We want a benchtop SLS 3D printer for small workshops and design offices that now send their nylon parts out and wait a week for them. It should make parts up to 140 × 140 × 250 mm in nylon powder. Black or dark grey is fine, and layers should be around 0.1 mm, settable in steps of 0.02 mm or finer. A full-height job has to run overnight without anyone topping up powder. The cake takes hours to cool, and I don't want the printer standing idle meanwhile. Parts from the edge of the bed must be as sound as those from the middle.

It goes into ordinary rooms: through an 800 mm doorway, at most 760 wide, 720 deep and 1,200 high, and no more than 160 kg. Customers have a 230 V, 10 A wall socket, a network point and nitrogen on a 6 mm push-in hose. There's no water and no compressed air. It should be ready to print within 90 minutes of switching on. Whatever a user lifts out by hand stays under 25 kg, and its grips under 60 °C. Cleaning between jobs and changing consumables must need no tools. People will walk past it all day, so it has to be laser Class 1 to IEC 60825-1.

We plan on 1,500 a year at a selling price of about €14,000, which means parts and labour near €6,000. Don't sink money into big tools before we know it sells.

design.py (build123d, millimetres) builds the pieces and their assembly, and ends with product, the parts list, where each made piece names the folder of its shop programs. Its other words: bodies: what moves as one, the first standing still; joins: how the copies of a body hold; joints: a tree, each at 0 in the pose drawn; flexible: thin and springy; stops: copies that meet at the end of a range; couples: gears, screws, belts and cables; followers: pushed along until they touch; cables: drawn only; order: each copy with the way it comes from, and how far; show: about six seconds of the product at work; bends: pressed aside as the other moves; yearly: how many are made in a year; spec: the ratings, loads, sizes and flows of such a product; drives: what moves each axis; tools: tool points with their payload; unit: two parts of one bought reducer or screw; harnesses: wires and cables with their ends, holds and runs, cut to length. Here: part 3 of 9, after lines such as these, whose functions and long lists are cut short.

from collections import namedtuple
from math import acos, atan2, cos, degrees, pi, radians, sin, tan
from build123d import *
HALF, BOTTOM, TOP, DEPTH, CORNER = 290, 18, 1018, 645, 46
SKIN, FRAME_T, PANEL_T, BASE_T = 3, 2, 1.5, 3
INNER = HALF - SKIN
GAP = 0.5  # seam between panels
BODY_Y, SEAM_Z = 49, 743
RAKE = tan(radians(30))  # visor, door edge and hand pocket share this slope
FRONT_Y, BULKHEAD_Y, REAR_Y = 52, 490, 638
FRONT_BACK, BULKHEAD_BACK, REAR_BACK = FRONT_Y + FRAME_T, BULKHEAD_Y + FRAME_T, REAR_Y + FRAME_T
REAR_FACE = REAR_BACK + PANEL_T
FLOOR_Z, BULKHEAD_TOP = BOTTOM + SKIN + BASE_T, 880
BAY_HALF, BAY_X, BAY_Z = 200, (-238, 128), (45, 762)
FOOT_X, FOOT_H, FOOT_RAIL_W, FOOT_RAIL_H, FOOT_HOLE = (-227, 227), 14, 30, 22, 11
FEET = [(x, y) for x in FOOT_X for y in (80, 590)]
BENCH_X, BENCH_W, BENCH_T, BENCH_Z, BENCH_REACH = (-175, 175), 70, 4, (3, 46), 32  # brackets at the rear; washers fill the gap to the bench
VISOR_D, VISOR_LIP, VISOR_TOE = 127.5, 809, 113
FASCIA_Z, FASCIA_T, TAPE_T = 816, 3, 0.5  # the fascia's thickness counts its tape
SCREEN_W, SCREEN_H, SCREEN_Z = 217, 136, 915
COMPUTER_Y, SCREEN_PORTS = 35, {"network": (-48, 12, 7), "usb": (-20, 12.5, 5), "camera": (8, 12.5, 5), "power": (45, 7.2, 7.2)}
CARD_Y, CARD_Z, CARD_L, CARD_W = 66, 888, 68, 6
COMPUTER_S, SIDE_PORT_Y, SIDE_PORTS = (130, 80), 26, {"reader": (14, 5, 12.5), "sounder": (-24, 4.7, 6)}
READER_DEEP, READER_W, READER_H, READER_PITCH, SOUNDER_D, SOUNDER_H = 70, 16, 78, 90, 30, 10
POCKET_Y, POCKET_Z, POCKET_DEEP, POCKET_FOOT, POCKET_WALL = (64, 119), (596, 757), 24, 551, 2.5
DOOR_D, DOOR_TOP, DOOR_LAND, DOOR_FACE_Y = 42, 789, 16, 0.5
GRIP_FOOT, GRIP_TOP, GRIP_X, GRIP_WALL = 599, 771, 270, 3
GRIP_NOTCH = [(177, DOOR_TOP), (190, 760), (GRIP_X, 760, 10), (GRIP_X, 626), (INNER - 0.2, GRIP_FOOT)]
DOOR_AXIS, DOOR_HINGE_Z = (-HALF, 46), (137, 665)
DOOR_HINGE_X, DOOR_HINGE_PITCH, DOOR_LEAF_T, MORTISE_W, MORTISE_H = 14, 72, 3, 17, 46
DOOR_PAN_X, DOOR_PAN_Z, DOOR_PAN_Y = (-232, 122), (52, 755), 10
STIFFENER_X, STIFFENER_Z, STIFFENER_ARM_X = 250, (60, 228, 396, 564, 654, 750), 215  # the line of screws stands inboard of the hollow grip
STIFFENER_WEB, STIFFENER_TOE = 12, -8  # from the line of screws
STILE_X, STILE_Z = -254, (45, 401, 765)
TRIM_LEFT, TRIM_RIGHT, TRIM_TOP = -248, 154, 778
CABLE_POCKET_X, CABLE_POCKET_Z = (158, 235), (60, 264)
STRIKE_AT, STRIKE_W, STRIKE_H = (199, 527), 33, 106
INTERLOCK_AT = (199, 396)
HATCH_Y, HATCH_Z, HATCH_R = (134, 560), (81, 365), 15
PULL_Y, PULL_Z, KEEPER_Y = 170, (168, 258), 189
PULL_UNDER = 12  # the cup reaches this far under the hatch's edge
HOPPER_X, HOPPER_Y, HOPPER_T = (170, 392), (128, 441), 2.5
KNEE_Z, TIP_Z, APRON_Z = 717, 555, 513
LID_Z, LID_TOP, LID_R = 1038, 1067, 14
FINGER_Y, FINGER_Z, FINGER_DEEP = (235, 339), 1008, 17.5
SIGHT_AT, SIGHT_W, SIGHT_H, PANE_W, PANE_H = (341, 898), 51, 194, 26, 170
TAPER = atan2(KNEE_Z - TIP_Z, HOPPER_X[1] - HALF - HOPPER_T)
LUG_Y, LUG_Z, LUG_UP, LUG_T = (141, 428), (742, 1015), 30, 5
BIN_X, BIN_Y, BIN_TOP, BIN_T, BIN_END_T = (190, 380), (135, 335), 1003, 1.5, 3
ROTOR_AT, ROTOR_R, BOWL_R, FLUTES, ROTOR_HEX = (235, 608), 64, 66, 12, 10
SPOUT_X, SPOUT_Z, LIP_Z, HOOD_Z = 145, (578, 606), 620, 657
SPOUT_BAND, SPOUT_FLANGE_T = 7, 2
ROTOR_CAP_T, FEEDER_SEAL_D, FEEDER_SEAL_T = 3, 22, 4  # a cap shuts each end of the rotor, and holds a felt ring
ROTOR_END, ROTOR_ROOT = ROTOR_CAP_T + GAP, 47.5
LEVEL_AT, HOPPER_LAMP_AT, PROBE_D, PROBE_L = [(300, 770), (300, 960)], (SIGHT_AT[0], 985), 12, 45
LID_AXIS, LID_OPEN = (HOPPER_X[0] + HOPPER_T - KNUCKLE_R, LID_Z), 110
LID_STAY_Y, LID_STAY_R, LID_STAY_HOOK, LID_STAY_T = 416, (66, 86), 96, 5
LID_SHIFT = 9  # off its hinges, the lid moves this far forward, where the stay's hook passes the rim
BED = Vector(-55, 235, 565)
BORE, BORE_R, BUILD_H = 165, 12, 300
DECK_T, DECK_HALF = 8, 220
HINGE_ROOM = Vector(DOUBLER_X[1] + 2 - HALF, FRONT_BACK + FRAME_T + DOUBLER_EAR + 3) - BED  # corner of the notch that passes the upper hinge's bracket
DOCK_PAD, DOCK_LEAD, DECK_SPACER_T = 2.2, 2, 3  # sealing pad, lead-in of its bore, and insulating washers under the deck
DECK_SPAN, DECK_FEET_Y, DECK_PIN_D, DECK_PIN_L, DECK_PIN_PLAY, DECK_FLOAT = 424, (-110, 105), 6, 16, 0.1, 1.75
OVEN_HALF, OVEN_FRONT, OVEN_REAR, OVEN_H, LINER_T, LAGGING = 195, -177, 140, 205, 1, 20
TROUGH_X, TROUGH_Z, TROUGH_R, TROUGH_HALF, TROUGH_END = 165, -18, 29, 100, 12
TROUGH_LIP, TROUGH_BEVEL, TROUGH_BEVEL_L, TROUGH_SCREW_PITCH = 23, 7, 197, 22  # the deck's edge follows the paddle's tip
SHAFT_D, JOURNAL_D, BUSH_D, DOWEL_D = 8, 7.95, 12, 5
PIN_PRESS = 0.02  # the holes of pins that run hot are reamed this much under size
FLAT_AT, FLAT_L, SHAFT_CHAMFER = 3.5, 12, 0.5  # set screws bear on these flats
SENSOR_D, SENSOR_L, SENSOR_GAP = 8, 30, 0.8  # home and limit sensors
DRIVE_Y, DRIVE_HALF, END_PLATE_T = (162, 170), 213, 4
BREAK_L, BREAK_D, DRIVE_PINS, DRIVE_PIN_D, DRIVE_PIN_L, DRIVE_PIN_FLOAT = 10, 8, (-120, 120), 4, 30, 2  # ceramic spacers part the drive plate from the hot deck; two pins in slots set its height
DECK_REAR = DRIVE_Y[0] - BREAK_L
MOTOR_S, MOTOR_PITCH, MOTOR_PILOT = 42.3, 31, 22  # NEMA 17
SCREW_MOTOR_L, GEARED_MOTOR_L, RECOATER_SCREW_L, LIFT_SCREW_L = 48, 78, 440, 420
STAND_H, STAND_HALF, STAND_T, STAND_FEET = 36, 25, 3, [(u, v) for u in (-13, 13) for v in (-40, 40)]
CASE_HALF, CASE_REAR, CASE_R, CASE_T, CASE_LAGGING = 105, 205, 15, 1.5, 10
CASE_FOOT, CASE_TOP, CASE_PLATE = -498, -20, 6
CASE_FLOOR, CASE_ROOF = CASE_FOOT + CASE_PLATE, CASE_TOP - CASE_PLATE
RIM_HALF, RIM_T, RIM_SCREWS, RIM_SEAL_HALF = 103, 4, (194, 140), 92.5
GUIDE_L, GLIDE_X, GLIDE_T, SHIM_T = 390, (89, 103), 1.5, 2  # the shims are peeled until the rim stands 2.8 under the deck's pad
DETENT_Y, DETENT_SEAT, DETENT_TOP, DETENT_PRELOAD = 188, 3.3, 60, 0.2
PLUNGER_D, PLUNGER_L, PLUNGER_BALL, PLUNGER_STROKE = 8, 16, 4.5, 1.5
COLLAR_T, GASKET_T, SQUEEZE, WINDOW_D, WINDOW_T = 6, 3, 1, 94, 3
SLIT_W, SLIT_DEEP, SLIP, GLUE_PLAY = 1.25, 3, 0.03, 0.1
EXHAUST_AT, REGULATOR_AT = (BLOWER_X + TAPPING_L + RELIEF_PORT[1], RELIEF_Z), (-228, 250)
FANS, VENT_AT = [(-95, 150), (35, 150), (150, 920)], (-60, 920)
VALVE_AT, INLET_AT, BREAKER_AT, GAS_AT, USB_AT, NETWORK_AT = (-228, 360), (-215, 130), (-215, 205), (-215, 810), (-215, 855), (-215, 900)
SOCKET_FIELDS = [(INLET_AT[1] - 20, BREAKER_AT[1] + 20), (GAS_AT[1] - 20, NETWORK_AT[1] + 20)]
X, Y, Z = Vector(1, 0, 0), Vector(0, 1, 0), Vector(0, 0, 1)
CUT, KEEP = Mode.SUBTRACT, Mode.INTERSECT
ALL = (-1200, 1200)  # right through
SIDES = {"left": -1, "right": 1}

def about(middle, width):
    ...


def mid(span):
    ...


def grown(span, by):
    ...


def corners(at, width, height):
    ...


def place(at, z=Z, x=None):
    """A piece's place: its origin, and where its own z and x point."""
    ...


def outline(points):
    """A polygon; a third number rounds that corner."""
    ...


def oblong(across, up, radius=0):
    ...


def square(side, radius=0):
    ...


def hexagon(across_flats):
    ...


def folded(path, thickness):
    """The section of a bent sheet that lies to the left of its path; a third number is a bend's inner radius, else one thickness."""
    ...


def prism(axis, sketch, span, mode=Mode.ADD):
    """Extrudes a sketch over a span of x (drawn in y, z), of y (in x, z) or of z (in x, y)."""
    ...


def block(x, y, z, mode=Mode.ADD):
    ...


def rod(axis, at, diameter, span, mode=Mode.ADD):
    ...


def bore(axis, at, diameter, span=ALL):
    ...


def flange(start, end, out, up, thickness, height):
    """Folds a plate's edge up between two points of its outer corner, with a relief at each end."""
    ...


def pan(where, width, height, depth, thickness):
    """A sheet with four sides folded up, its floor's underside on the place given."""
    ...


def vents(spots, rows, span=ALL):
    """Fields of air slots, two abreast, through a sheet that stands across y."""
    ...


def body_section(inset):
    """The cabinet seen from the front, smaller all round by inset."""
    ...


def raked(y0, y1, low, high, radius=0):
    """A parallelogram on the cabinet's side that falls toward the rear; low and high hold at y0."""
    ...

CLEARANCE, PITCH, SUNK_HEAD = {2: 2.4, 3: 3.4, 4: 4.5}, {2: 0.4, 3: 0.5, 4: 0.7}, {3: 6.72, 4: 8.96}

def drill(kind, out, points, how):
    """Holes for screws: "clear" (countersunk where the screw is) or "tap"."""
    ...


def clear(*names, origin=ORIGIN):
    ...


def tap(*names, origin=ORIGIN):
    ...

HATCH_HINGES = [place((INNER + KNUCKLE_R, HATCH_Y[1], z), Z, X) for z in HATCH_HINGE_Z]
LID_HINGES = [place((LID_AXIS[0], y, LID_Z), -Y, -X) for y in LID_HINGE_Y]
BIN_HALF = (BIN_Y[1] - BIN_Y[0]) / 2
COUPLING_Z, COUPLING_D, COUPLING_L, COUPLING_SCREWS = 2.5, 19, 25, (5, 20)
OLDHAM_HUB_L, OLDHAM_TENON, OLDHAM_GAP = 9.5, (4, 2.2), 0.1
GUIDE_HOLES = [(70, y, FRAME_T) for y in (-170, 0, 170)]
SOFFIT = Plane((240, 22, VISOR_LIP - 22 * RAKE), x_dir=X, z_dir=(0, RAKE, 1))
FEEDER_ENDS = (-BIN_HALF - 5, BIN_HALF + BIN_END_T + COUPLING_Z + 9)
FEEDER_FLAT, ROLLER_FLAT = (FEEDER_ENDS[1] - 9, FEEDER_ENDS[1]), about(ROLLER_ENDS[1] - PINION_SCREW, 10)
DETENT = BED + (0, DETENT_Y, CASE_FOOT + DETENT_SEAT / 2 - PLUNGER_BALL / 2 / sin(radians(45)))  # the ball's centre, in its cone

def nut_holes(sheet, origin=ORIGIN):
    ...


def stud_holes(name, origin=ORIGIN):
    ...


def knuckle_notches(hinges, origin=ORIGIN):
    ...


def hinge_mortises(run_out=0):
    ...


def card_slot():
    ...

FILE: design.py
def make_cable_pocket():
    """The chamber's plug is parked here while the chamber is out."""
    deep = 22
    with BuildPart() as pocket:
        pan(place((mid(CABLE_POCKET_X), FRONT_BACK + deep, mid(CABLE_POCKET_Z)), -Y, X), CABLE_POCKET_X[1] - CABLE_POCKET_X[0] + 6, CABLE_POCKET_Z[1] - CABLE_POCKET_Z[0] + 6, deep, PANEL_T)
    return pocket.part


def make_chamber_guide():
    ledge, edge = BED.Z + CASE_FOOT - GLIDE_T - FRAME_T - SHIM_T - FLOOR_Z, CASE_HALF + GAP + FRAME_T
    with BuildPart() as guide:
        prism("y", folded([(60, 0), (86, 0), (86, ledge), (edge, ledge), (edge, ledge + 22)], FRAME_T), about(0, GUIDE_L))
        drill("Panel screw", Z, GUIDE_HOLES, "clear")
    return guide.part


def make_glide_strip():
    """The chamber slides on it; its etched back takes an elastic adhesive"""
    top = BED.Z + CASE_FOOT - SHIM_T - FLOOR_Z
    with BuildPart() as strip:
        block(GLIDE_X, about(0, GUIDE_L - 4), (top - GLIDE_T, top))
    return strip.part


def floor_bridge(top, span):
    half, foot, under = 28, 50, top - BASE_T
    prism("y", Pos(BED.X, 0) * folded([(-foot, FLOOR_Z), (-half, FLOOR_Z), (-half, under), (half, under), (half, FLOOR_Z), (foot, FLOOR_Z)], BASE_T), span)


def make_chamber_stop():
    """Takes the chamber's knock on its edge, level with the chamber's base"""
    with BuildPart() as stop:
        floor_bridge(BED.Z + CASE_FLOOR, (BED.Y + CASE_REAR, BED.Y + CASE_REAR + 34))
        clear("chamber stop")
    return stop.part


def make_detent_bracket():
    with BuildPart() as bracket:
        floor_bridge(DETENT_TOP, about(DETENT.Y, 20))
        bore("z", (DETENT.X, DETENT.Y), PLUNGER_D + 0.5)
        clear("detent")
    return bracket.part

def make_plunger_body():
    lip = 0.3
    with BuildPart() as body:
        rod("z", (0, 0), PLUNGER_D, (-PLUNGER_L, 0))
        chamfer(body.edges().filter_by(GeomType.CIRCLE), 0.6)
        bore("z", (0, 0), PLUNGER_BALL - 0.05, (-lip, 0))  # rolled in, keeps the ball
        bore("z", (0, 0), PLUNGER_BALL + 0.1, (-10, -lip))
        block(ALL, about(0, 1.2), (-PLUNGER_L, 1.5 - PLUNGER_L), CUT)
    return body.part


def make_plunger_ball():
    with BuildPart() as ball:
        Sphere(PLUNGER_BALL / 2)
    return ball.part


def make_foot():
    with BuildPart() as foot:
        revolve(Plane.XZ * outline([(0, -FOOT_H), (15, -FOOT_H), (10, -7), (0, -7)]), Axis.Z)
        prism("z", hexagon(17), (-7, 0))
        rod("z", (0, 0), 10, (0, 30))
    return foot.part


def make_bench_bracket():
    """Bolts the cabinet to a fixed bench, so that nobody can pull it over"""
    low, high = BENCH_Z
    with BuildPart() as bracket:
        prism("x", folded([(REAR_FACE, high), (REAR_FACE, low), (REAR_FACE + BENCH_REACH, low)], BENCH_T), about(0, BENCH_W))
        bore("z", (0, REAR_FACE + 20), 9)
        clear("bench brackets", origin=X * BENCH_X[0])
    return bracket.part


# ---------------------------------------------------------------- skins and visor

def arch(low):
    return folded([(HALF, low), (HALF, TOP, CORNER - SKIN), (-HALF, TOP, CORNER - SKIN), (-HALF, low)], SKIN)


def side_skin(side):
    path = [(side * (HALF - CORNER - 22), BOTTOM), (side * HALF, BOTTOM, CORNER - SKIN), (side * HALF, VISOR_LIP)]
    prism("y", folded(path[::side], SKIN), (BODY_Y, DEPTH))
    for x, y in FEET:
        prism("z", oblong(about(x, 26), about(y, 26), 4), ALL, CUT)


def make_left_skin():
    top = SEAM_Z - GAP
    with BuildPart() as skin:
        side_skin(-1)
        prism("x", outline([(0, top + VISOR_TOE * RAKE), (VISOR_TOE, top), (DEPTH, top), (DEPTH, TOP), (0, TOP)]), ALL, CUT)
        clear("left skin")
    return skin.part


def make_right_skin():
    foot, rear = POCKET_FOOT - GAP, HOPPER_Y[1] + GAP
    with BuildPart() as skin:
        side_skin(1)
        prism("x", outline([(0, foot + VISOR_TOE * RAKE), (VISOR_TOE, foot), (rear, foot), (rear, SEAM_Z - GAP), (DEPTH, SEAM_Z - GAP), (DEPTH, TOP), (0, TOP)]), ALL, CUT)
        prism("x", oblong(grown(HATCH_Y, 0.75), grown(HATCH_Z, 0.75), HATCH_R + 0.75), ALL, CUT)
        knuckle_notches(HATCH_HINGES)
        clear("right skin", "apron")
    return skin.part


def make_top_cover():
    with BuildPart() as cover:
        prism("y", arch(SEAM_Z + GAP), (VISOR_D + GAP, DEPTH))
        block((HOPPER_X[0] - GAP, HOPPER_X[1]), (0, HOPPER_Y[1] + GAP), ALL, CUT)
        clear("top left", "top")
    return cover.part


def make_rear_panel():
    with BuildPart() as panel:
        prism("y", body_section(SKIN + GAP), (REAR_BACK, REAR_FACE))
        vents([*FANS, VENT_AT], 10)
        for field in SOCKET_FIELDS:
            prism("y", oblong(about(INLET_AT[0], 60), field, 4), ALL, CUT)
        bore("y", EXHAUST_AT, 26)
        clear("rear panel", "rear panel ends", "fans", "bench brackets")
        stud_holes("panel earth")
    return panel.part


def make_visor_band():
    with BuildPart() as band:
        prism("y", arch(SEAM_Z + GAP), (0, VISOR_D))
        prism("x", outline([(0, VISOR_LIP), (0, SEAM_Z + GAP), (VISOR_TOE, SEAM_Z + GAP)]), ALL, CUT)
        card_slot()
        clear("left visor front", "left visor rear", "right visor front", "right visor rear")
    return band.part


def screen_window(play):
    block(about(0, SCREEN_W + play), ALL, about(SCREEN_Z, SCREEN_H + play), CUT)


def make_fascia():
    with BuildPart() as fascia:
        prism("y", body_section(SKIN + GAP), (0, FASCIA_T - TAPE_T))
        block(ALL, ALL, (0, FASCIA_Z), CUT)
        screen_window(1)
    return fascia.part


def make_fascia_tape():
    """Foam tape, which lets the acrylic grow on its steel carrier."""
    band, edge = 14, SKIN + 2
    with BuildPart() as tape:
        for inset, mode in ((edge, Mode.ADD), (edge + band, CUT)):
            low, half, top = FASCIA_Z + inset - SKIN, HALF - inset, TOP - inset
            prism("y", outline([(-half, low), (half, low), (half, top, CORNER - inset), (-half, top, CORNER - inset)]), (FASCIA_T - TAPE_T, FASCIA_T), mode)
    return tape.part


def make_fascia_carrier():
    end = FRONT_Y - 2
    with BuildPart() as carrier:
        prism("x", folded([(FASCIA_T, TOP), (FASCIA_T, VISOR_LIP - FASCIA_T * RAKE), (end, VISOR_LIP - end * RAKE)], FRAME_T), (-HALF, HALF))
        prism("y", body_section(SKIN + 0.2), ALL, KEEP)
        for side in SIDES.values():
            flange((side * INNER, FASCIA_T, FASCIA_Z - 3), (side * INNER, FASCIA_T, TOP - CORNER - 4), X * side, Y, FRAME_T, 30)
        screen_window(2)
        with BuildSketch(SOFFIT):  # sounder slots
            with GridLocations(1, 8, 1, 3):
                SlotOverall(16, 3.5)
        extrude(amount=2 * FRAME_T, both=True, mode=CUT)
        stud_holes("screen")
        nut_holes("Fascia carrier")
    return carrier.part


def make_touchscreen():
    back = FASCIA_T + FRAME_T
    with BuildPart() as screen:
        block(about(0, SCREEN_W), (0, back), about(0, SCREEN_H))
        block(about(0, SCREEN_W + 48), (back, back + 1.5), about(0, SCREEN_H + 14))
        block(about(0, SCREEN_W + 14), (back, back + 10), about(0, SCREEN_H + 14))
        prism("y", oblong(about(0, COMPUTER_S[0]), about(0, COMPUTER_S[1]), 5), (back + 10, COMPUTER_Y))  # its computer
        for x, width, height in SCREEN_PORTS.values():
            block(about(x, width), (COMPUTER_Y - 13, COMPUTER_Y), about(0, height), CUT)
        for z, width, height in SIDE_PORTS.values():
            block((COMPUTER_S[0] / 2 - 13, COMPUTER_S[0] / 2), about(SIDE_PORT_Y, width), about(z, height), CUT)
        for at in corners((0, 0), SCREEN_W + 36, SCREEN_H - 16):
            bore("y", at, CLEARANCE[3])
    return screen.part


def make_card_reader():
    """Reads the tag that comes with each powder cartridge."""
    face = INNER - FRAME_T
    with BuildPart() as reader:
        prism("x", oblong(about(CARD_Y, READER_W), about(CARD_Z, READER_H), 3), (face - READER_DEEP, face))
        prism("x", oblong(about(CARD_Y, READER_W), about(CARD_Z, READER_PITCH + 12), 3), (face - 8, face))
        card_slot()
        tap("card reader")
    return reader.part


def make_sounder():
    rim = SOUNDER_D / 2
    with BuildPart() as sounder:
        revolve(Plane.XZ * outline([(rim - 2, 0), (rim, 0), (rim, SOUNDER_H, 1.5), (0, SOUNDER_H), (0, 2), (5, 3), (rim - 2, 1)]), Axis.Z)
    return sounder.part


def make_hand_pocket():
    wall, rise = POCKET_WALL, (VISOR_TOE - BODY_Y) * RAKE
    plate = outline([(BODY_Y, POCKET_FOOT + rise), (VISOR_TOE, POCKET_FOOT), (VISOR_D, POCKET_FOOT), (VISOR_D, SEAM_Z), (VISOR_TOE, SEAM_Z), (BODY_Y, SEAM_Z + rise)])
    outside = raked(*grown(POCKET_Y, wall), POCKET_Z[0] - wall * RAKE, POCKET_Z[1] + 3 * wall * RAKE, 3 + wall)
    with BuildPart() as pocket:
        extrude(Plane.YZ.offset(INNER) * plate, SKIN, taper=2)
        extrude(Plane.YZ.offset(INNER) * outside, -(POCKET_DEEP + wall - SKIN), taper=3)
        fillet(pocket.faces().sort_by(Axis.X)[0].edges(), 1 + wall)
        fillet(pocket.faces().filter_by(Axis.X).sort_by(Axis.X)[1].inner_wires()[0].edges(), GAP)
        extrude(Plane.YZ.offset(HALF) * raked(*POCKET_Y, *POCKET_Z, 3), -POCKET_DEEP, taper=3, mode=CUT)
        floor, *_, face = pocket.faces().filter_by(Axis.X).sort_by(Axis.X)[1:]
        fillet(floor.edges() + face.inner_wires()[0].edges(), 1)
    return pocket.part


def make_left_trim():
    with BuildPart() as trim:
        prism("y", body_section(SKIN + GAP), (FRONT_Y - PANEL_T, FRONT_Y))
        block((-HALF, TRIM_LEFT), ALL, (0, TRIM_TOP), KEEP)
        for z in DOOR_HINGE_Z:
            block((-HALF, 26 - HALF), ALL, about(z, 98), CUT)
        clear("left trim")
    return trim.part


def make_right_trim():
    with BuildPart() as trim:
        prism("y", body_section(SKIN + GAP), (FRONT_Y - PANEL_T, FRONT_Y))
        prism("y", outline([(TRIM_RIGHT, TRIM_TOP), (TRIM_RIGHT, CABLE_POCKET_Z[1]), (CABLE_POCKET_X[1], CABLE_POCKET_Z[1], 6), (CABLE_POCKET_X[1], 0), (HALF, 0), (HALF, TRIM_TOP)]), ALL, KEEP)
        block(about(INTERLOCK_AT[0], 26), ALL, about(INTERLOCK_AT[1], 12), CUT)
        clear("right trim", "right trim inner")
    return trim.part


def make_strike_plate():
    with BuildPart() as plate:
        prism("y", oblong(about(0, STRIKE_W), about(0, STRIKE_H), 3), (-FRAME_T, 0))
    return plate.part


def make_hatch():
    with BuildPart() as hatch:
        prism("x", oblong(grown(HATCH_Y, -0.75), grown(HATCH_Z, -0.75), HATCH_R - 0.75), (INNER, HALF))
        prism("x", oblong((0, PULL_Y), PULL_Z, 6), ALL, CUT)
        knuckle_notches(HATCH_HINGES)
    return hatch.part


def make_hatch_catch():
    """Flush finger cup with a magnetic catch, measured from the middle of its mouth."""
    wide, high = PULL_Y - HATCH_Y[0], PULL_Z[1] - PULL_Z[0]
    with BuildPart() as catch:
        block((-20, 0), (-wide / 2 - 1.5, wide / 2 + PULL_UNDER + 2), about(0, high + 3))
        block((-9, -FRAME_T), about(-4, 16), about(0, high + 36))
        block((-12, -PANEL_T), (wide / 2, wide / 2 + PULL_UNDER + 12), about(0, 40))
        prism("x", oblong(about(0, wide - 2), about(0, high - 2), 4), (-4, 0), CUT)
        prism("x", oblong((6 - wide / 2, wide / 2 + PULL_UNDER), about(0, high - 36), 3), (-18, 0), CUT)
        for z in about(0, high + 24):
            bore("x", (-4, z), 3)
    return catch.part


def make_hatch_keeper():
    with BuildPart() as keeper:
        prism("x", oblong(about(0, 9), about(0, 36), 2), (-PANEL_T, 0))
    return keeper.part


# ---------------------------------------------------------------- front door

def door_edge(top, beyond=0):
    """What lies above a door edge that runs level at the front and falls toward the cabinet."""
    rear = DOOR_D + beyond
    return outline([(-beyond, top), (DOOR_LAND, top), (rear, top - (rear - DOOR_LAND) * RAKE), (rear, TOP), (-beyond, TOP)])


def make_door_band():
    with BuildPart() as band:
        prism("y", folded([(-HALF, DOOR_TOP), (-HALF, BOTTOM, CORNER - SKIN), (HALF, BOTTOM, CORNER - SKIN), (HALF, GRIP_FOOT)], SKIN), (0, DOOR_D))
        prism("x", door_edge(DOOR_TOP), (-HALF, 0), CUT)
        prism("x", door_edge(GRIP_FOOT), (0, HALF), CUT)
    return band.part


def make_door_face():
    y, back, low = DOOR_FACE_Y, DOOR_D - 2, BOTTOM + CORNER + 4
    with BuildPart() as face:
        prism("x", folded([(back, DOOR_TOP - (back - DOOR_LAND) * RAKE), (DOOR_LAND, DOOR_TOP), (y, DOOR_TOP), (y, BOTTOM)], PANEL_T), (-HALF, HALF))
        prism("y", body_section(SKIN + 0.2), ALL, KEEP)
        block((GRIP_NOTCH[0][0], HALF), (y + PANEL_T, DOOR_D), ALL, CUT)
        prism("y", outline([(GRIP_NOTCH[0][0], TOP), (GRIP_NOTCH[0][0], DOOR_TOP - 3), *GRIP_NOTCH[1:], (HALF, GRIP_FOOT), (HALF, TOP)]), ALL, CUT)
        flange((-INNER, y, low), (-INNER, y, DOOR_TOP - 20), -X, Y, PANEL_T, 20)
        flange((INNER, y, low), (INNER, y, GRIP_FOOT - 20), X, Y, PANEL_T, 20)
        flange((CORNER + 4 - HALF, y, BOTTOM + SKIN), (HALF - CORNER - 4, y, BOTTOM + SKIN), -Z, Y, PANEL_T, 20)
        flange((GRIP_X, y, 629), (GRIP_X, y, 746), X, Y, PANEL_T, 33)
        nut_holes("Door face")
    return face.part


def along_notch(section, start, end):
    """A section, drawn outward from the door's notch and rearward, run from x = start round the corner down to z = end."""
    x, z, bend = GRIP_NOTCH[2]
    upright = Pos(x, 0, z - bend) * outline(section)
    corner = Axis((x - bend, 0, z - bend), -Y)
    with BuildPart(mode=Mode.PRIVATE) as run:
        extrude(upright, z - bend - end, dir=-Z)
        revolve(upright, corner, 90)
        extrude(upright.rotate(corner, 90), x - bend - start, dir=-X)
    return run.part


def grip_seat():
    """The line along which the grip lies on the door."""
    (x0, _), (x1, z1), corner, (_, z2), _ = GRIP_NOTCH
    return [(x0 + 0.2, DOOR_TOP), (x0 + 0.2, DOOR_TOP - 3), (x1 + 0.2, z1), corner, (GRIP_X, z2 + 0.3), (INNER, GRIP_FOOT + 0.3)]


def grip_coring():
    """The groove that keeps the wall of the bevelled front lip even; it runs out through both slanted ends"""
    return along_notch([(0, 2.5), (7, 3.7, 0.5), (7, 4.9, 0.5), (0, 5.2)], GRIP_NOTCH[0][0], GRIP_FOOT)


def make_door_grip():
    (x0, _), (x1, z1), _, (_, z2), _ = GRIP_NOTCH
    wall, deep, bevel, lip, draft = GRIP_WALL, HALF - GRIP_X, 5, 6.6, 0.5
    start, end, rear = x0 - 5, GRIP_FOOT - 20, DOOR_D - draft
    with BuildPart(mode=Mode.PRIVATE) as channel:  # for the fingers
        add(along_notch([(wall, lip + draft, 1.5), (deep + 1, lip), (deep + 1, rear - 2), (wall, rear - 2 - draft, 1.5)], start, end))
        prism("y", outline([(x0 + 2, DOOR_TOP), (x1 + 3.5, z1), (GRIP_X - 20, z2 + 38), (INNER + 1, GRIP_FOOT + 4), (HALF + 2, GRIP_FOOT + 2), (HALF + 2, DOOR_TOP)]), ALL, KEEP)
        ends = [channel.faces().sort_by_distance(at)[0] for at in ((x0, DOOR_D / 2, z1), (GRIP_X, DOOR_D / 2, GRIP_FOOT))]
        fillet([edge for face in ends for edge in face.edges() if edge.center().X < INNER and edge.center().Z < GRIP_TOP + 5], wall / 3)
    with BuildPart() as grip:
        add(along_notch([(0, DOOR_FACE_Y), (deep, bevel), (deep, rear), (0, DOOR_D)], start, end))
        prism("y", outline([*grip_seat(), (INNER, end), (HALF, end), (HALF, GRIP_TOP, 22), (x1 - 2, GRIP_TOP), (x0 + 2, DOOR_TOP)]), ALL, KEEP)
        with BuildPart():  # the horn that closes the notch's slanted end
            prism("x", outline([(DOOR_FACE_Y, z1), (DOOR_D, z1), (DOOR_D - 1, DOOR_TOP), (DOOR_FACE_Y + 1, DOOR_TOP)]), (x0, x1 + 10))
            prism("y", outline([*grip_seat()[:3], (x1 + 3.5, z1), (x0 + 2, DOOR_TOP)]), ALL, KEEP)
        prism("x", door_edge(GRIP_FOOT + 0.2), ALL, KEEP)
        prism("x", door_edge(DOOR_TOP), ALL, CUT)
        add(channel.part, mode=CUT)
        add(grip_coring(), mode=CUT)
        clear("door grip")
    return grip.part


def make_door_liner():
    top = DOOR_TOP - (DOOR_D - DOOR_LAND) * RAKE
    with BuildPart() as liner:
        prism("y", body_section(SKIN + GAP), (DOOR_D - PANEL_T, DOOR_D))
        block(ALL, ALL, (top, TOP), CUT)
        prism("y", Pos(-GAP, -GAP) * outline([(GRIP_NOTCH[0][0], DOOR_TOP - 3), *GRIP_NOTCH[1:], (HALF, GRIP_FOOT), (HALF, DOOR_TOP)]), ALL, CUT)
        prism("y", oblong(grown(DOOR_PAN_X, -3), grown(DOOR_PAN_Z, -3), 8), ALL, CUT)
        hinge_mortises()
        clear("door liner", "door stile", "hinge to door")
        nut_holes("Door liner")
    return liner.part


def door_channel(x, screws, rear_toe):
    """Stands between the door's face and its liner, behind a line of screws."""
    front, back, web = DOOR_FACE_Y + PANEL_T, DOOR_D - PANEL_T, x + STIFFENER_WEB
    prism("z", folded([(x + STIFFENER_TOE, front), (web, front), (web, back), (rear_toe, back)], FRAME_T), grown((screws[0], screws[-1]), 7))


def make_door_stiffener():
    with BuildPart() as channel:
        door_channel(STIFFENER_X, STIFFENER_Z, STIFFENER_X + STIFFENER_TOE)
        block((STIFFENER_ARM_X + STIFFENER_TOE, STIFFENER_X), (DOOR_D - PANEL_T - FRAME_T, DOOR_D - PANEL_T), about(STIFFENER_Z[-1], 14))
        nut_holes("Door stiffener")
    return channel.part


def make_door_stile():
    """Its wide rear flange carries both hinges"""
    with BuildPart() as stile:
        door_channel(STILE_X, STILE_Z, -HALF)
        prism("y", body_section(SKIN + 1), ALL, KEEP)
        hinge_mortises(run_out=10)
        clear("hinge to door")
        nut_holes("Door stile")
    return stile.part


def make_nut_plate():
    with BuildPart() as plate:
        prism("z", oblong(about(0, 16), about(0, 22), 2), (-END_PLATE_T, 0))
        bore("z", (0, 0), 4)
    return plate.part


def make_door_pan():
    with BuildPart() as tray:
        pan(place((mid(DOOR_PAN_X), DOOR_PAN_Y, mid(DOOR_PAN_Z)), Y, X), DOOR_PAN_X[1] - DOOR_PAN_X[0], DOOR_PAN_Z[1] - DOOR_PAN_Z[0], DOOR_D - PANEL_T - DOOR_PAN_Y, LINER_T)
    return tray.part


def make_door_gasket():
    with BuildPart() as gasket:
        prism("y", oblong(grown(BAY_X, 9), grown(BAY_Z, 9), 14), (DOOR_D - PANEL_T, FRONT_BACK))  # free thickness, drawn into liner and frame: the shut door squeezes it by a quarter
        prism("y", oblong(grown(BAY_X, -2), grown(BAY_Z, -2), 4), ALL, CUT)
    return gasket.part


def make_door_hinge(side):
    seat = (FRONT_Y if side > 0 else DOOR_D) - DOOR_AXIS[1]
    links = [(-20, -13), (-3.5, 3.5), (13, 20)] if side > 0 else [(-12.9, -3.6), (3.6, 12.9)]
    with BuildPart() as half:
        prism("y", oblong(about(DOOR_HINGE_X + 0.5, 21), about(0, 96), 10), (seat - side * DOOR_LEAF_T, seat))
        prism("y", oblong(about(DOOR_HINGE_X + 2, MORTISE_W - 1), about(0, MORTISE_H - 1), 2), (seat, seat + side * (4 if side > 0 else 18)))
        for span in links:
            rod("z", (0, 0), 5.6, span)
            prism("z", outline([(0, -side), (10, side * 0.5), (10, seat), (4, seat), (4, side * 2.6), (0, side * 2.6)]), span)
        if side > 0:
            rod("z", (0, 0), 3, (-20, 20))
            with Locations(Location((0, 0, 3.5), (0, 0, 90))):  # the stop at 180 degrees
                Cylinder(2.8, 4, arc_size=90, align=(Align.NONE, Align.NONE, Align.MIN))
        else:
            bore("z", (0, 0), 3.06)
            with Locations(Location((0, 0, 3.6), (0, 0, 80))):
                Cylinder(2.9, 4, arc_size=280, align=(Align.NONE, Align.NONE, Align.MIN), mode=CUT)
        drill("Hinge screw", -Y * side, [(DOOR_HINGE_X, seat - side * DOOR_LEAF_T, z) for z in about(0, DOOR_HINGE_PITCH)], "clear")
    return half.part


def make_door_magnet():
    with BuildPart() as magnet:
        prism("y", oblong(about(0, 24), about(0, 90), 4), (0, 3))
        prism("y", oblong(about(0, 24), about(0, 60), 2), (3, FRONT_Y - PANEL_T - FRAME_T - DOOR_D))
        drill("Hopper screw", Y, [(0, 3, z) for z in about(0, 76)], "clear")
    return magnet.part


def make_interlock_switch():
    with BuildPart() as switch:
        block(about(0, 31), (0, 31), (-82, 14))
        block(about(0, 20), (0, 20), about(0, 5), CUT)
        for x in about(0, 20):
            bore("y", (x, -18), 3, (0, 8))
    return switch.part


def make_interlock_tongue():
    with BuildPart() as tongue:
        block(about(0, 38), (0, 2), about(0, 14))
        block(about(0, 16), (0, 28), about(0, 3))
        for x in about(0, 28):
            bore("y", (x, 0), CLEARANCE[3])
    return tongue.part


# ---------------------------------------------------------------- hopper

def hopper_section(inset):
    """The hopper's outer wall from its top down to the cabinet, inset toward the middle."""
    shift = inset * tan((pi / 2 - TAPER) / 2)
    return [(HOPPER_X[1] - inset, LID_Z - GAP), (HOPPER_X[1] - inset, KNEE_Z + shift, 15), (HALF + HOPPER_T - inset, TIP_Z + shift)]


def make_hopper_side():
    x, lean = HOPPER_X[1], tan(radians(30))
    with BuildPart() as side:
        prism("y", folded([*hopper_section(0), (HALF + HOPPER_T, APRON_Z)][::-1], HOPPER_T), HOPPER_Y)
        fillet(side.edges().filter_by(Axis.X).group_by(Axis.Z)[0], 15)
        # a lanced tab leans in under the lid, for the fingers
        block((x - 10, x), FINGER_Y, (FINGER_Z, LID_Z), CUT)
        prism("y", folded([(x, FINGER_Z - 2), (x, FINGER_Z + 4), (x - (LID_Z - GAP - FINGER_Z - 4) * lean, LID_Z - GAP)], HOPPER_T), grown(FINGER_Y, -HOPPER_T))
        clear("apron", "hopper side", "hopper slope")
    return side.part


def hopper_end(y):
    section = hopper_section(HOPPER_T + 0.2)
    edge = INNER + 0.2
    prism("y", outline([*section, (edge, section[-1][1]), (edge, BIN_TOP - 10), (HOPPER_X[0], BIN_TOP - 10), (HOPPER_X[0], LID_Z - GAP)]), (y, y + HOPPER_T))


def make_hopper_front():
    with BuildPart() as plate:
        hopper_end(HOPPER_Y[0])
        prism("y", oblong(about(SIGHT_AT[0], PANE_W + 9), about(SIGHT_AT[1], PANE_H + 9), 6), ALL, CUT)
    return plate.part


def make_hopper_rear():
    with BuildPart() as plate:
        hopper_end(HOPPER_Y[1] - HOPPER_T)
    return plate.part


def make_hopper_lug():
    """Welded behind an end plate; z = 0 lies against the side wall."""
    with BuildPart() as lug:
        block((HOPPER_Y[0] + HOPPER_T - LUG_Y[0], 7), about(0, 14), (-LUG_T, 0))
        bore("z", (0, 0), 3)
    return lug.part


def make_hopper_rim():
    with BuildPart() as rim:
        prism("y", folded([(HOPPER_X[0], LID_Z - GAP), (HOPPER_X[0], BIN_TOP), (HOPPER_X[1] - HOPPER_T - 0.2, BIN_TOP)], HOPPER_T), grown(HOPPER_Y, -HOPPER_T))
        with BuildSketch(Plane.XY.offset(BIN_TOP)):  # a grate keeps hands and lumps from the rotor
            with Locations((mid(BIN_X), mid(BIN_Y))):
                with GridLocations(38, 40, 5, 5):
                    RectangleRounded(34, 36, 3)
        extrude(amount=HOPPER_T, mode=CUT)
        drop = LID_Z - BIN_TOP
        near, far = (LID_STAY_R[0] ** 2 - drop ** 2) ** 0.5, (LID_STAY_R[1] ** 2 - (drop - HOPPER_T) ** 2) ** 0.5
        block(grown((LID_AXIS[0] + near, LID_AXIS[0] + far), 1), about(LID_STAY_Y, LID_STAY_T + 2), ALL, CUT)
        block(grown((LID_AXIS[0] + near, LID_AXIS[0] + far), 13), about(LID_STAY_Y - LID_SHIFT, 2 * LID_SHIFT - LID_STAY_T - 2), ALL, CUT)
        knuckle_notches(LID_HINGES)
        stud_holes("rim")
        clear("hopper rim")
    return rim.part


def make_hopper_lid():
    left, right = HOPPER_X
    with BuildPart() as lid:
        prism("y", folded([(right, LID_Z + GAP), (right, LID_TOP, LID_R - HOPPER_T), (left, LID_TOP, LID_R - HOPPER_T), (left, LID_Z + GAP)], HOPPER_T), HOPPER_Y)
        knuckle_notches(LID_HINGES)
        stud_holes("lid")
    return lid.part


def make_lid_end():
    half, high = (HOPPER_X[1] - HOPPER_X[0]) / 2 - HOPPER_T, LID_TOP - HOPPER_T - LID_Z - GAP
    with BuildPart() as end:
        prism("y", outline([(-half, 0), (half, 0), (half, high, LID_R - HOPPER_T), (-half, high, LID_R - HOPPER_T)]), about(0, HOPPER_T))
    return end.part


def make_lid_stay():
    """A quadrant about the lid's axis. Its hook meets the rim from below once the lid has gone past upright"""
    (inner, outer), drop, roof = LID_STAY_R, LID_Z - BIN_TOP, LID_TOP - HOPPER_T - LID_Z
    shut = Rot(0, 0, -LID_OPEN)
    with BuildPart() as stay:
        rod("y", (0, 0), 2 * outer, about(0, LID_STAY_T))
        prism("y", outline([(0, 0), (0, roof), (2 * outer, roof), (0, -3 * outer), (-2 * outer, 0)]), ALL, KEEP)
        prism("y", shut * oblong((0, 2 * outer), (-2 * outer, -drop - 8)), ALL, CUT)
        prism("y", oblong((-2 * outer, 0), (-20, roof)), ALL, CUT)
        prism("y", shut * oblong((0, (LID_STAY_HOOK ** 2 - drop ** 2) ** 0.5), (-drop - 8, -drop), 2), about(0, LID_STAY_T))
        bore("y", (0, 0), 2 * inner)
    return stay.part


def make_finger_cheek():
    """Closes an end of the finger recess."""
    x, top = HOPPER_X[1], LID_Z - GAP
    with BuildPart() as cheek:
        prism("y", outline([(x - HOPPER_T, FINGER_Z), (x, FINGER_Z), (x, top), (x - FINGER_DEEP, top), (x - FINGER_DEEP, top - HOPPER_T)]), about(0, HOPPER_T))
    return cheek.part


def make_lid_ledge():
    """Roofs the finger recess: the fingers lift it, and it carries the seal round behind them"""
    with BuildPart() as ledge:
        block((HOPPER_X[1] - FINGER_DEEP - 2, HOPPER_X[1] - HOPPER_T), grown(FINGER_Y, 6), (LID_Z + GAP, LID_Z + GAP + HOPPER_T))
    return ledge.part


def make_lid_seal():
    """A thin gasket under the lid's edge, open along the hinges."""
    span, jog = (LID_Z - 2 * GAP, LID_Z + GAP), HOPPER_X[1] - FINGER_DEEP - 1  # free thickness: the lid's weight squeezes it by a third
    with BuildPart() as seal:
        block((HOPPER_X[0] + 8, HOPPER_X[1] - GAP), grown(HOPPER_Y, -GAP), span)
        block((HOPPER_X[0], HOPPER_X[1] - 6), grown(HOPPER_Y, -6), ALL, CUT)
        block((jog, HOPPER_X[1] - GAP), grown(FINGER_Y, 3), span)
        block((jog + 5.5, HOPPER_X[1]), grown(FINGER_Y, -HOPPER_T), ALL, CUT)
    return seal.part


def make_sight_window():
    proud, wall, deep = 3, 1.2, BIN_Y[0] - BIN_END_T - GASKET_T + SQUEEZE - HOPPER_Y[0]
    with BuildPart() as window:
        extrude(Plane.XZ * oblong(about(0, SIGHT_W), about(0, SIGHT_H), 8), proud, taper=3)
        extrude(Plane.XZ.offset(proud) * oblong(about(0, PANE_W), about(0, PANE_H), 3), -0.5, taper=20, mode=CUT)
        fillet(window.faces().filter_by(Axis.Y).sort_by(Axis.Y)[1].edges(), 0.6)
        extrude(Plane.XZ * oblong(about(0, PANE_W + 4 + 2 * wall), about(0, PANE_H + 4 + 2 * wall), 4 + wall), -deep, taper=1)
        extrude(Plane.XZ.offset(-deep) * oblong(about(0, PANE_W + 4), about(0, PANE_H + 4), 4), deep, taper=1, mode=CUT)
        bezel, pane = window.faces().filter_by(Axis.Y).group_by(Axis.Y)[2].sort_by(SortBy.AREA)
        fillet(bezel.inner_wires()[0].edges() + pane.edges(), 0.6)
    return window.part


def make_window_gasket():
    with BuildPart() as gasket:  # free thickness: the window's rib presses into it, and keeps the powder in the bin
        prism("y", oblong(about(0, PANE_W + 8), about(0, PANE_H + 8), 6), (-GASKET_T, 0))
        prism("y", oblong(about(0, PANE_W), about(0, PANE_H), 3), ALL, CUT)
    return gasket.part


def bowl_path(offset):
    """The bin's outer wall, down the taper and round the rotor, offset outward."""
    radius = BOWL_R + offset
    height = lambda x: ROTOR_AT[1] + ((x - ROTOR_AT[0]) * sin(TAPER) - radius) / cos(TAPER)
    right, left = BIN_X[1] + offset, ROTOR_AT[0] - radius
    return [(right, BIN_TOP), (right, height(right), 10 + offset), (left, height(left), radius)]


def make_bin_bowl():
    with BuildPart() as bowl:
        prism("y", folded([*bowl_path(0), (ROTOR_AT[0] - BOWL_R, LIP_Z), (SPOUT_X, SPOUT_Z[0])], BIN_T), BIN_Y)
    return bowl.part


def make_bin_wall():
    with BuildPart() as wall:
        prism("y", folded([(SPOUT_X + 1.15, SPOUT_Z[1] + BIN_T), (BIN_X[0], HOOD_Z), (BIN_X[0], BIN_TOP), (BIN_X[0] - 17, BIN_TOP)], BIN_T), BIN_Y)
        clear("bin")
        nut_holes("Bin wall")
    return wall.part


def bin_end(span):
    left, wall = ROTOR_AT[0] - BOWL_R - BIN_T, BIN_X[0] - BIN_T
    prism("y", outline([*bowl_path(BIN_T), (left, ROTOR_AT[1] + 1), (SPOUT_X + 3, SPOUT_Z[0] - 3), (SPOUT_X, SPOUT_Z[0] - 3), (SPOUT_X, SPOUT_Z[1] + 5), (wall, HOOD_Z + 4), (wall, BIN_TOP)]), span)
    bore("y", ROTOR_AT, BUSH_D)


def make_bin_front():
    with BuildPart() as plate:
        bin_end((BIN_Y[0] - BIN_END_T, BIN_Y[0]))
        prism("y", oblong(about(SIGHT_AT[0], PANE_W), about(SIGHT_AT[1], PANE_H), 3), ALL, CUT)
    return plate.part


def make_bin_rear():
    with BuildPart() as plate:
        bin_end((BIN_Y[1], BIN_Y[1] + BIN_END_T))
        for at in (*LEVEL_AT, HOPPER_LAMP_AT):
            bore("y", at, PROBE_D + 0.5)
        tap("feeder stand")
    return plate.part


def make_bin_baffle():
    """Keeps the head of powder off the outlet, so that only the rotor's pockets feed it."""
    with BuildPart() as baffle:
        prism("y", folded([(BIN_X[0], BULKHEAD_TOP), (BIN_X[0], 758), (ROTOR_AT[0] + 22, ROTOR_AT[1] + ROTOR_R)], BIN_T), grown(BIN_Y, -0.3))
        clear("bin")
    return baffle.part


def spout_frame(span):
    prism("x", oblong(grown(BIN_Y, SPOUT_BAND), grown(SPOUT_Z, SPOUT_BAND), 4), span)
    prism("x", oblong(BIN_Y, SPOUT_Z, 1), ALL, CUT)


def make_spout_flange():
    with BuildPart() as plate:
        spout_frame((SPOUT_X - SPOUT_FLANGE_T, SPOUT_X))
    return plate.part


def make_spout_gasket():
    with BuildPart() as gasket:  # free thickness: the bin's weight presses it on the liner
        spout_frame((SPOUT_X - SPOUT_FLANGE_T - GASKET_T, SPOUT_X - SPOUT_FLANGE_T))
    return gasket.part


def rotor_teeth():
    return [(r * cos(2 * pi * k / FLUTES), r * sin(2 * pi * k / FLUTES), 1) for k in range(FLUTES) for r in (ROTOR_R + 1, ROTOR_ROOT)]

def rotor_section():
    """A fluted drum, 60 cm3 a flute. As a tooth passes the lip, its face slopes 35 degrees down to the spout."""
    hub, root, wall, teeth = 14, ROTOR_ROOT, 2.5, rotor_teeth()
    with BuildSketch(mode=Mode.PRIVATE) as section:
        add(outline(teeth))
        offset(outline([p[:2] for p in teeth]), -wall, kind=Kind.INTERSECTION, mode=CUT)
        Circle(hub)
        with PolarLocations(root / 2 - 0.5, 4):
            Rectangle(root - 2, wall)
        RegularPolygon(ROTOR_HEX / 2 + 0.15, 6, major_radius=False, rotation=30, mode=CUT)
    return section.sketch


def make_feeder_rotor():
    with BuildPart() as rotor:
        prism("y", rotor_section(), about(0, 2 * (BIN_HALF - ROTOR_END)))
    return rotor.part


def make_rotor_cap():
    """Laser-welded round the flutes and the hub, it keeps the powder out of the rotor's cells"""
    with BuildPart() as cap:
        prism("y", outline(rotor_teeth()), about(0, ROTOR_CAP_T))
        bore("y", (0, 0), FEEDER_SEAL_D)
    return cap.part


def make_feeder_seal():
    with BuildPart() as ring:  # free thickness; it keeps the powder from the bush
        rod("z", (0, 0), FEEDER_SEAL_D - 0.4, (0, FEEDER_SEAL_T))
        bore("z", (0, 0), BUSH_D)
    return ring.part


def journal(ends):
    with BuildPart(mode=Mode.PRIVATE) as shaft:
        rod("y", (0, 0), JOURNAL_D, ends)
        chamfer(shaft.edges().filter_by(GeomType.CIRCLE), SHAFT_CHAMFER)
    add(shaft.part)


def shaft_flat(span):
    block((FLAT_AT, SHAFT_D), span, about(0, SHAFT_D), CUT)


def make_feeder_shaft():
    with BuildPart() as shaft:
        prism("y", Rot(0, 0, 30) * hexagon(ROTOR_HEX), about(0, 2 * (BIN_HALF - ROTOR_END)))
        journal(FEEDER_ENDS)
        shaft_flat(FEEDER_FLAT)
    return shaft.part


def make_motor_stand():
    half, foot, top = STAND_HALF, 46, STAND_H - STAND_T
    with BuildPart() as stand:
        prism("x", folded([(-foot, 0), (-half, 0), (-half, top), (half, top), (half, 0), (foot, 0)], STAND_T), about(0, 42))
        bore("z", (0, 0), MOTOR_PILOT + 0.3)
        bore("y", (0, COUPLING_Z + COUPLING_SCREWS[1]), SENSOR_D + 0.5)
        for at in STAND_FEET + corners((0, 0), MOTOR_PITCH, MOTOR_PITCH):
            bore("z", at, CLEARANCE[3])
    return stand.part


STEPPER_NEMA_S = 42.3  # side of the square flange
STEPPER_NEMA_L = 40  # body length behind the flange's face
STEPPER_NEMA_P = 31  # pitch of the four screw holes
STEPPER_NEMA_HOLE = 3  # screw hole: thread's diameter (NEMA 8 to 17, tapped) or through hole (23, 34)
STEPPER_NEMA_DEEP = 4.5  # depth of the screw hole
STEPPER_NEMA_PILOT = 22  # centring boss's diameter
STEPPER_NEMA_PH = 2  # centring boss's height
STEPPER_NEMA_D = 5  # shaft diameter
STEPPER_NEMA_SL = 24  # shaft's length from the flange's face
STEPPER_NEMA_FLAT = 4.5  # from the flat, or the keyway's floor, to the shaft's far side; equal to D if round
STEPPER_NEMA_CUT = 5  # width of the flat or keyway
STEPPER_NEMA_CL = 15  # length of the flat or keyway from the shaft's end
STEPPER_NEMA_FRONT = 8  # front end cap's thickness
STEPPER_NEMA_REAR = 9  # rear end cap's thickness
STEPPER_NEMA_CH = 4.5  # chamfer of the four corners
STEPPER_NEMA_HEAD = 0  # room cut in the corners for screw heads, radius; 0 if the holes are tapped
STEPPER_NEMA_WIRE = 1.2  # lead's outer diameter


def stepper_nema_helper(top, tall):
    """A length of the body behind the flange, with room for the screw heads."""
    with BuildPart() as block:
        with Locations((0, 0, top - tall / 2)):
            Box(STEPPER_NEMA_S, STEPPER_NEMA_S, tall)
        chamfer(block.edges().filter_by(Axis.Z), STEPPER_NEMA_CH)
        if STEPPER_NEMA_HEAD:
            for a in (45, 135, 225, 315):
                with Locations(Location((0, 0, 0), (0, 0, a)) * Location((STEPPER_NEMA_P * 0.7071, 0, top - tall / 2))):
                    Cylinder(STEPPER_NEMA_HEAD, tall, mode=Mode.SUBTRACT)
                    Box(STEPPER_NEMA_S, 2 * STEPPER_NEMA_HEAD, tall, align=(Align.MIN, Align.CENTER, Align.CENTER), mode=Mode.SUBTRACT)
    return block.part


def make_stepper_nema_caps():
    with BuildPart() as caps:
        with Locations((0, 0, -STEPPER_NEMA_FRONT / 2)):
            Box(STEPPER_NEMA_S, STEPPER_NEMA_S, STEPPER_NEMA_FRONT)
        chamfer(caps.edges().filter_by(Axis.Z), STEPPER_NEMA_CH)
        with Locations((0, 0, STEPPER_NEMA_PH / 2)):
            Cylinder(STEPPER_NEMA_PILOT / 2, STEPPER_NEMA_PH)
        with Locations((0, 0, STEPPER_NEMA_PH)):
            Hole(STEPPER_NEMA_D / 2 + 0.1, STEPPER_NEMA_PH + STEPPER_NEMA_FRONT - 1)
            CounterBoreHole(STEPPER_NEMA_D / 2 + 0.1, STEPPER_NEMA_D * 0.9, 0.6, STEPPER_NEMA_PH + 1)  # shallow recess in front of the bearing
        with Locations(*[(x, y, 0) for x in (-STEPPER_NEMA_P / 2, STEPPER_NEMA_P / 2) for y in (-STEPPER_NEMA_P / 2, STEPPER_NEMA_P / 2)]):
            Hole(STEPPER_NEMA_HOLE / 2, STEPPER_NEMA_DEEP)
        add(stepper_nema_helper(STEPPER_NEMA_REAR - STEPPER_NEMA_L, STEPPER_NEMA_REAR))
        with Locations((0, -STEPPER_NEMA_S / 2, STEPPER_NEMA_REAR * 0.6 - STEPPER_NEMA_L)):
            Box(4 * STEPPER_NEMA_WIRE + 1.5, 4, STEPPER_NEMA_WIRE + 1.5, mode=Mode.SUBTRACT)  # where the leads come out
        if not STEPPER_NEMA_HEAD:
            with Locations(*[(x, y, -STEPPER_NEMA_L + 0.6) for x in (-STEPPER_NEMA_P / 2, STEPPER_NEMA_P / 2) for y in (-STEPPER_NEMA_P / 2, STEPPER_NEMA_P / 2)]):
                Cylinder((STEPPER_NEMA_S - STEPPER_NEMA_P) / 4, 1.2, mode=Mode.SUBTRACT)  # the case screws' heads lie in these
    return caps.part


def make_stepper_nema_stator():
    return stepper_nema_helper(-STEPPER_NEMA_FRONT, STEPPER_NEMA_L - STEPPER_NEMA_FRONT - STEPPER_NEMA_REAR)


def make_stepper_nema_shaft():
    low = 1.2 - STEPPER_NEMA_FRONT
    with BuildPart() as shaft:
        with Locations((0, 0, (STEPPER_NEMA_SL + low) / 2)):
            Cylinder(STEPPER_NEMA_D / 2, STEPPER_NEMA_SL - low)
        chamfer(shaft.edges().group_by(Axis.Z)[-1], 0.06 * STEPPER_NEMA_D)
        if STEPPER_NEMA_FLAT < STEPPER_NEMA_D:
            with Locations((0, STEPPER_NEMA_FLAT - STEPPER_NEMA_D / 2, STEPPER_NEMA_SL - STEPPER_NEMA_CL / 2)):
                Box(STEPPER_NEMA_CUT, STEPPER_NEMA_D, STEPPER_NEMA_CL, align=(Align.CENTER, Align.MIN, Align.CENTER), mode=Mode.SUBTRACT)
    return shaft.part


def make_stepper_nema_leads():
    with BuildPart() as leads:
        with Locations(*[Location((k * STEPPER_NEMA_WIRE * 1.05, -STEPPER_NEMA_S / 2 - 5, STEPPER_NEMA_REAR * 0.6 - STEPPER_NEMA_L), (90, 0, 0)) for k in (-1.5, -0.5, 0.5, 1.5)]):
            Cylinder(STEPPER_NEMA_WIRE / 2, 14)
    return leads.part


def motor_section(corner):
    with BuildSketch(mode=Mode.PRIVATE) as sketch:
        Rectangle(MOTOR_S, MOTOR_S)
        chamfer(sketch.vertices(), corner)
    return sketch.sketch


def make_stepper_case(length, shaft):
    """End caps and a stack of laminations; what is longer than the bare motor is a planetary gear between two flanges."""
    gear, front, rear = length - SCREW_MOTOR_L, 8, 11
    with BuildPart() as case:
        prism("z", motor_section(7), (-length, -gear))
        for span in ((-gear - front, -gear), (-length, rear - length)):
            prism("z", motor_section(4.5), span)
        if gear:
            rod("z", (0, 0), MOTOR_S - 2, (-gear, 0))
            prism("z", motor_section(4.5), (-front, 0))
        rod("z", (0, 0), MOTOR_PILOT, (0, 2))
        bore("z", (0, 0), shaft + 0.1, (-20, 2))
        for at in corners((0, 0), MOTOR_PITCH, MOTOR_PITCH):
            bore("z", at, 3, (-4.5, 0))
            bore("z", at, 6, (-length, 0.5 - length))  # tie screws
    return case.part


def make_stepper_shaft(diameter, length, flat=0):
    with BuildPart() as shaft:
        rod("z", (0, 0), diameter, (-19.9, length))
        if flat:
            block((diameter / 2 - 0.5, diameter), about(0, diameter), (length - flat, length), CUT)
    return shaft.part


def make_coupling():
    with BuildPart() as coupling:
        rod("z", (0, 0), COUPLING_D, (0, COUPLING_L))
        bore("z", (0, 0), SHAFT_D)
        for z in COUPLING_SCREWS:
            bore("x", (0, z), 4, (0, 10))
    return coupling.part


def oldham_tenon(way, span, play=0, mode=Mode.ADD):
    sides = about(0, COUPLING_D), about(0, OLDHAM_TENON[0] + play)
    prism("z", oblong(*sides[::way]), span, mode)


def make_oldham_hub(way, shaft):
    """The flipper's hub (1) or the motor's (-1); their tenons stand crosswise."""
    end = COUPLING_L * (way < 0)
    face = end + way * OLDHAM_HUB_L
    with BuildPart() as hub:
        rod("z", (0, 0), COUPLING_D, (end, face))
        oldham_tenon(way, (face, face + way * OLDHAM_TENON[1]))
        rod("z", (0, 0), COUPLING_D, ALL, KEEP)
        bore("z", (0, 0), shaft)
        bore("x", (0, COUPLING_SCREWS[way < 0]), 4, (0, 10))
    return hub.part


def make_oldham_disc():
    """It slides on both tenons, as the hot deck carries the flipper up to 0.6 off its motor's axis."""
    faces = grown((0, COUPLING_L), -OLDHAM_HUB_L - OLDHAM_GAP)
    with BuildPart() as slider:
        rod("z", (0, 0), COUPLING_D, faces)
        bore("z", (0, 0), SHAFT_D)
        for way, face in zip((1, -1), faces):
            oldham_tenon(way, (face, face + way * OLDHAM_TENON[1]), SLIP, CUT)
    return slider.part


# ---------------------------------------------------------------- print enclosure

def hinge_room():
    prism("z", oblong((-HALF, HINGE_ROOM.X), (-HALF, HINGE_ROOM.Y), 4), ALL, CUT)


def make_deck():
    pad = -DECK_T - DOCK_PAD
    with BuildPart() as deck:
        block(about(0, 2 * DECK_HALF), (OVEN_FRONT, DECK_REAR), (-DECK_T, 0))
        extrude(Plane.XY.offset(-DECK_T) * square(2 * RIM_SEAL_HALF + 12, 16), -DOCK_PAD, taper=60)  # its bevel leads the chamber's seal in
        prism("z", square(BORE + 1, BORE_R), ALL, CUT)
        chamfer(deck.faces().filter_by_position(Axis.Z, pad - GAP, pad + GAP)[0].inner_wires()[0].edges(), DOCK_LEAD)  # the rising piston draws the chamber home
        for side in SIDES.values():
            prism("z", oblong((side * (TROUGH_X - TROUGH_LIP), side * (TROUGH_X + TROUGH_R)), about(0, 2 * TROUGH_HALF + 1), 3.5), ALL, CUT)
            x, reach = side * (TROUGH_X - TROUGH_LIP + 1), TROUGH_BEVEL + 1
            prism("y", outline([(x - reach, -DECK_T), (x + reach, -DECK_T), (x, reach - DECK_T)]), about(0, TROUGH_BEVEL_L), CUT)
            with Locations(*[(x, y, -DECK_T) for y in about(0, TROUGH_BEVEL_L)]):
                Cone(reach, GAP, reach - GAP, align=(Align.CENTER, Align.CENTER, Align.MIN), mode=CUT)
        hinge_room()
        for x in DRIVE_PINS:
            bore("y", (x, -DECK_T / 2), DRIVE_PIN_D - PIN_PRESS, (DRIVE_Y[1] - DRIVE_PIN_L - 1, DECK_REAR))
        for x in about(0, DECK_SPAN):
            bore("z", (x, 0), DECK_PIN_D - PIN_PRESS)
        clear("left trough", "right trough", "posts", "fences", origin=BED)
        tap("deck", "deck feet", "deck earth", "drive plate", "flap hinges", origin=BED)
    return deck.part
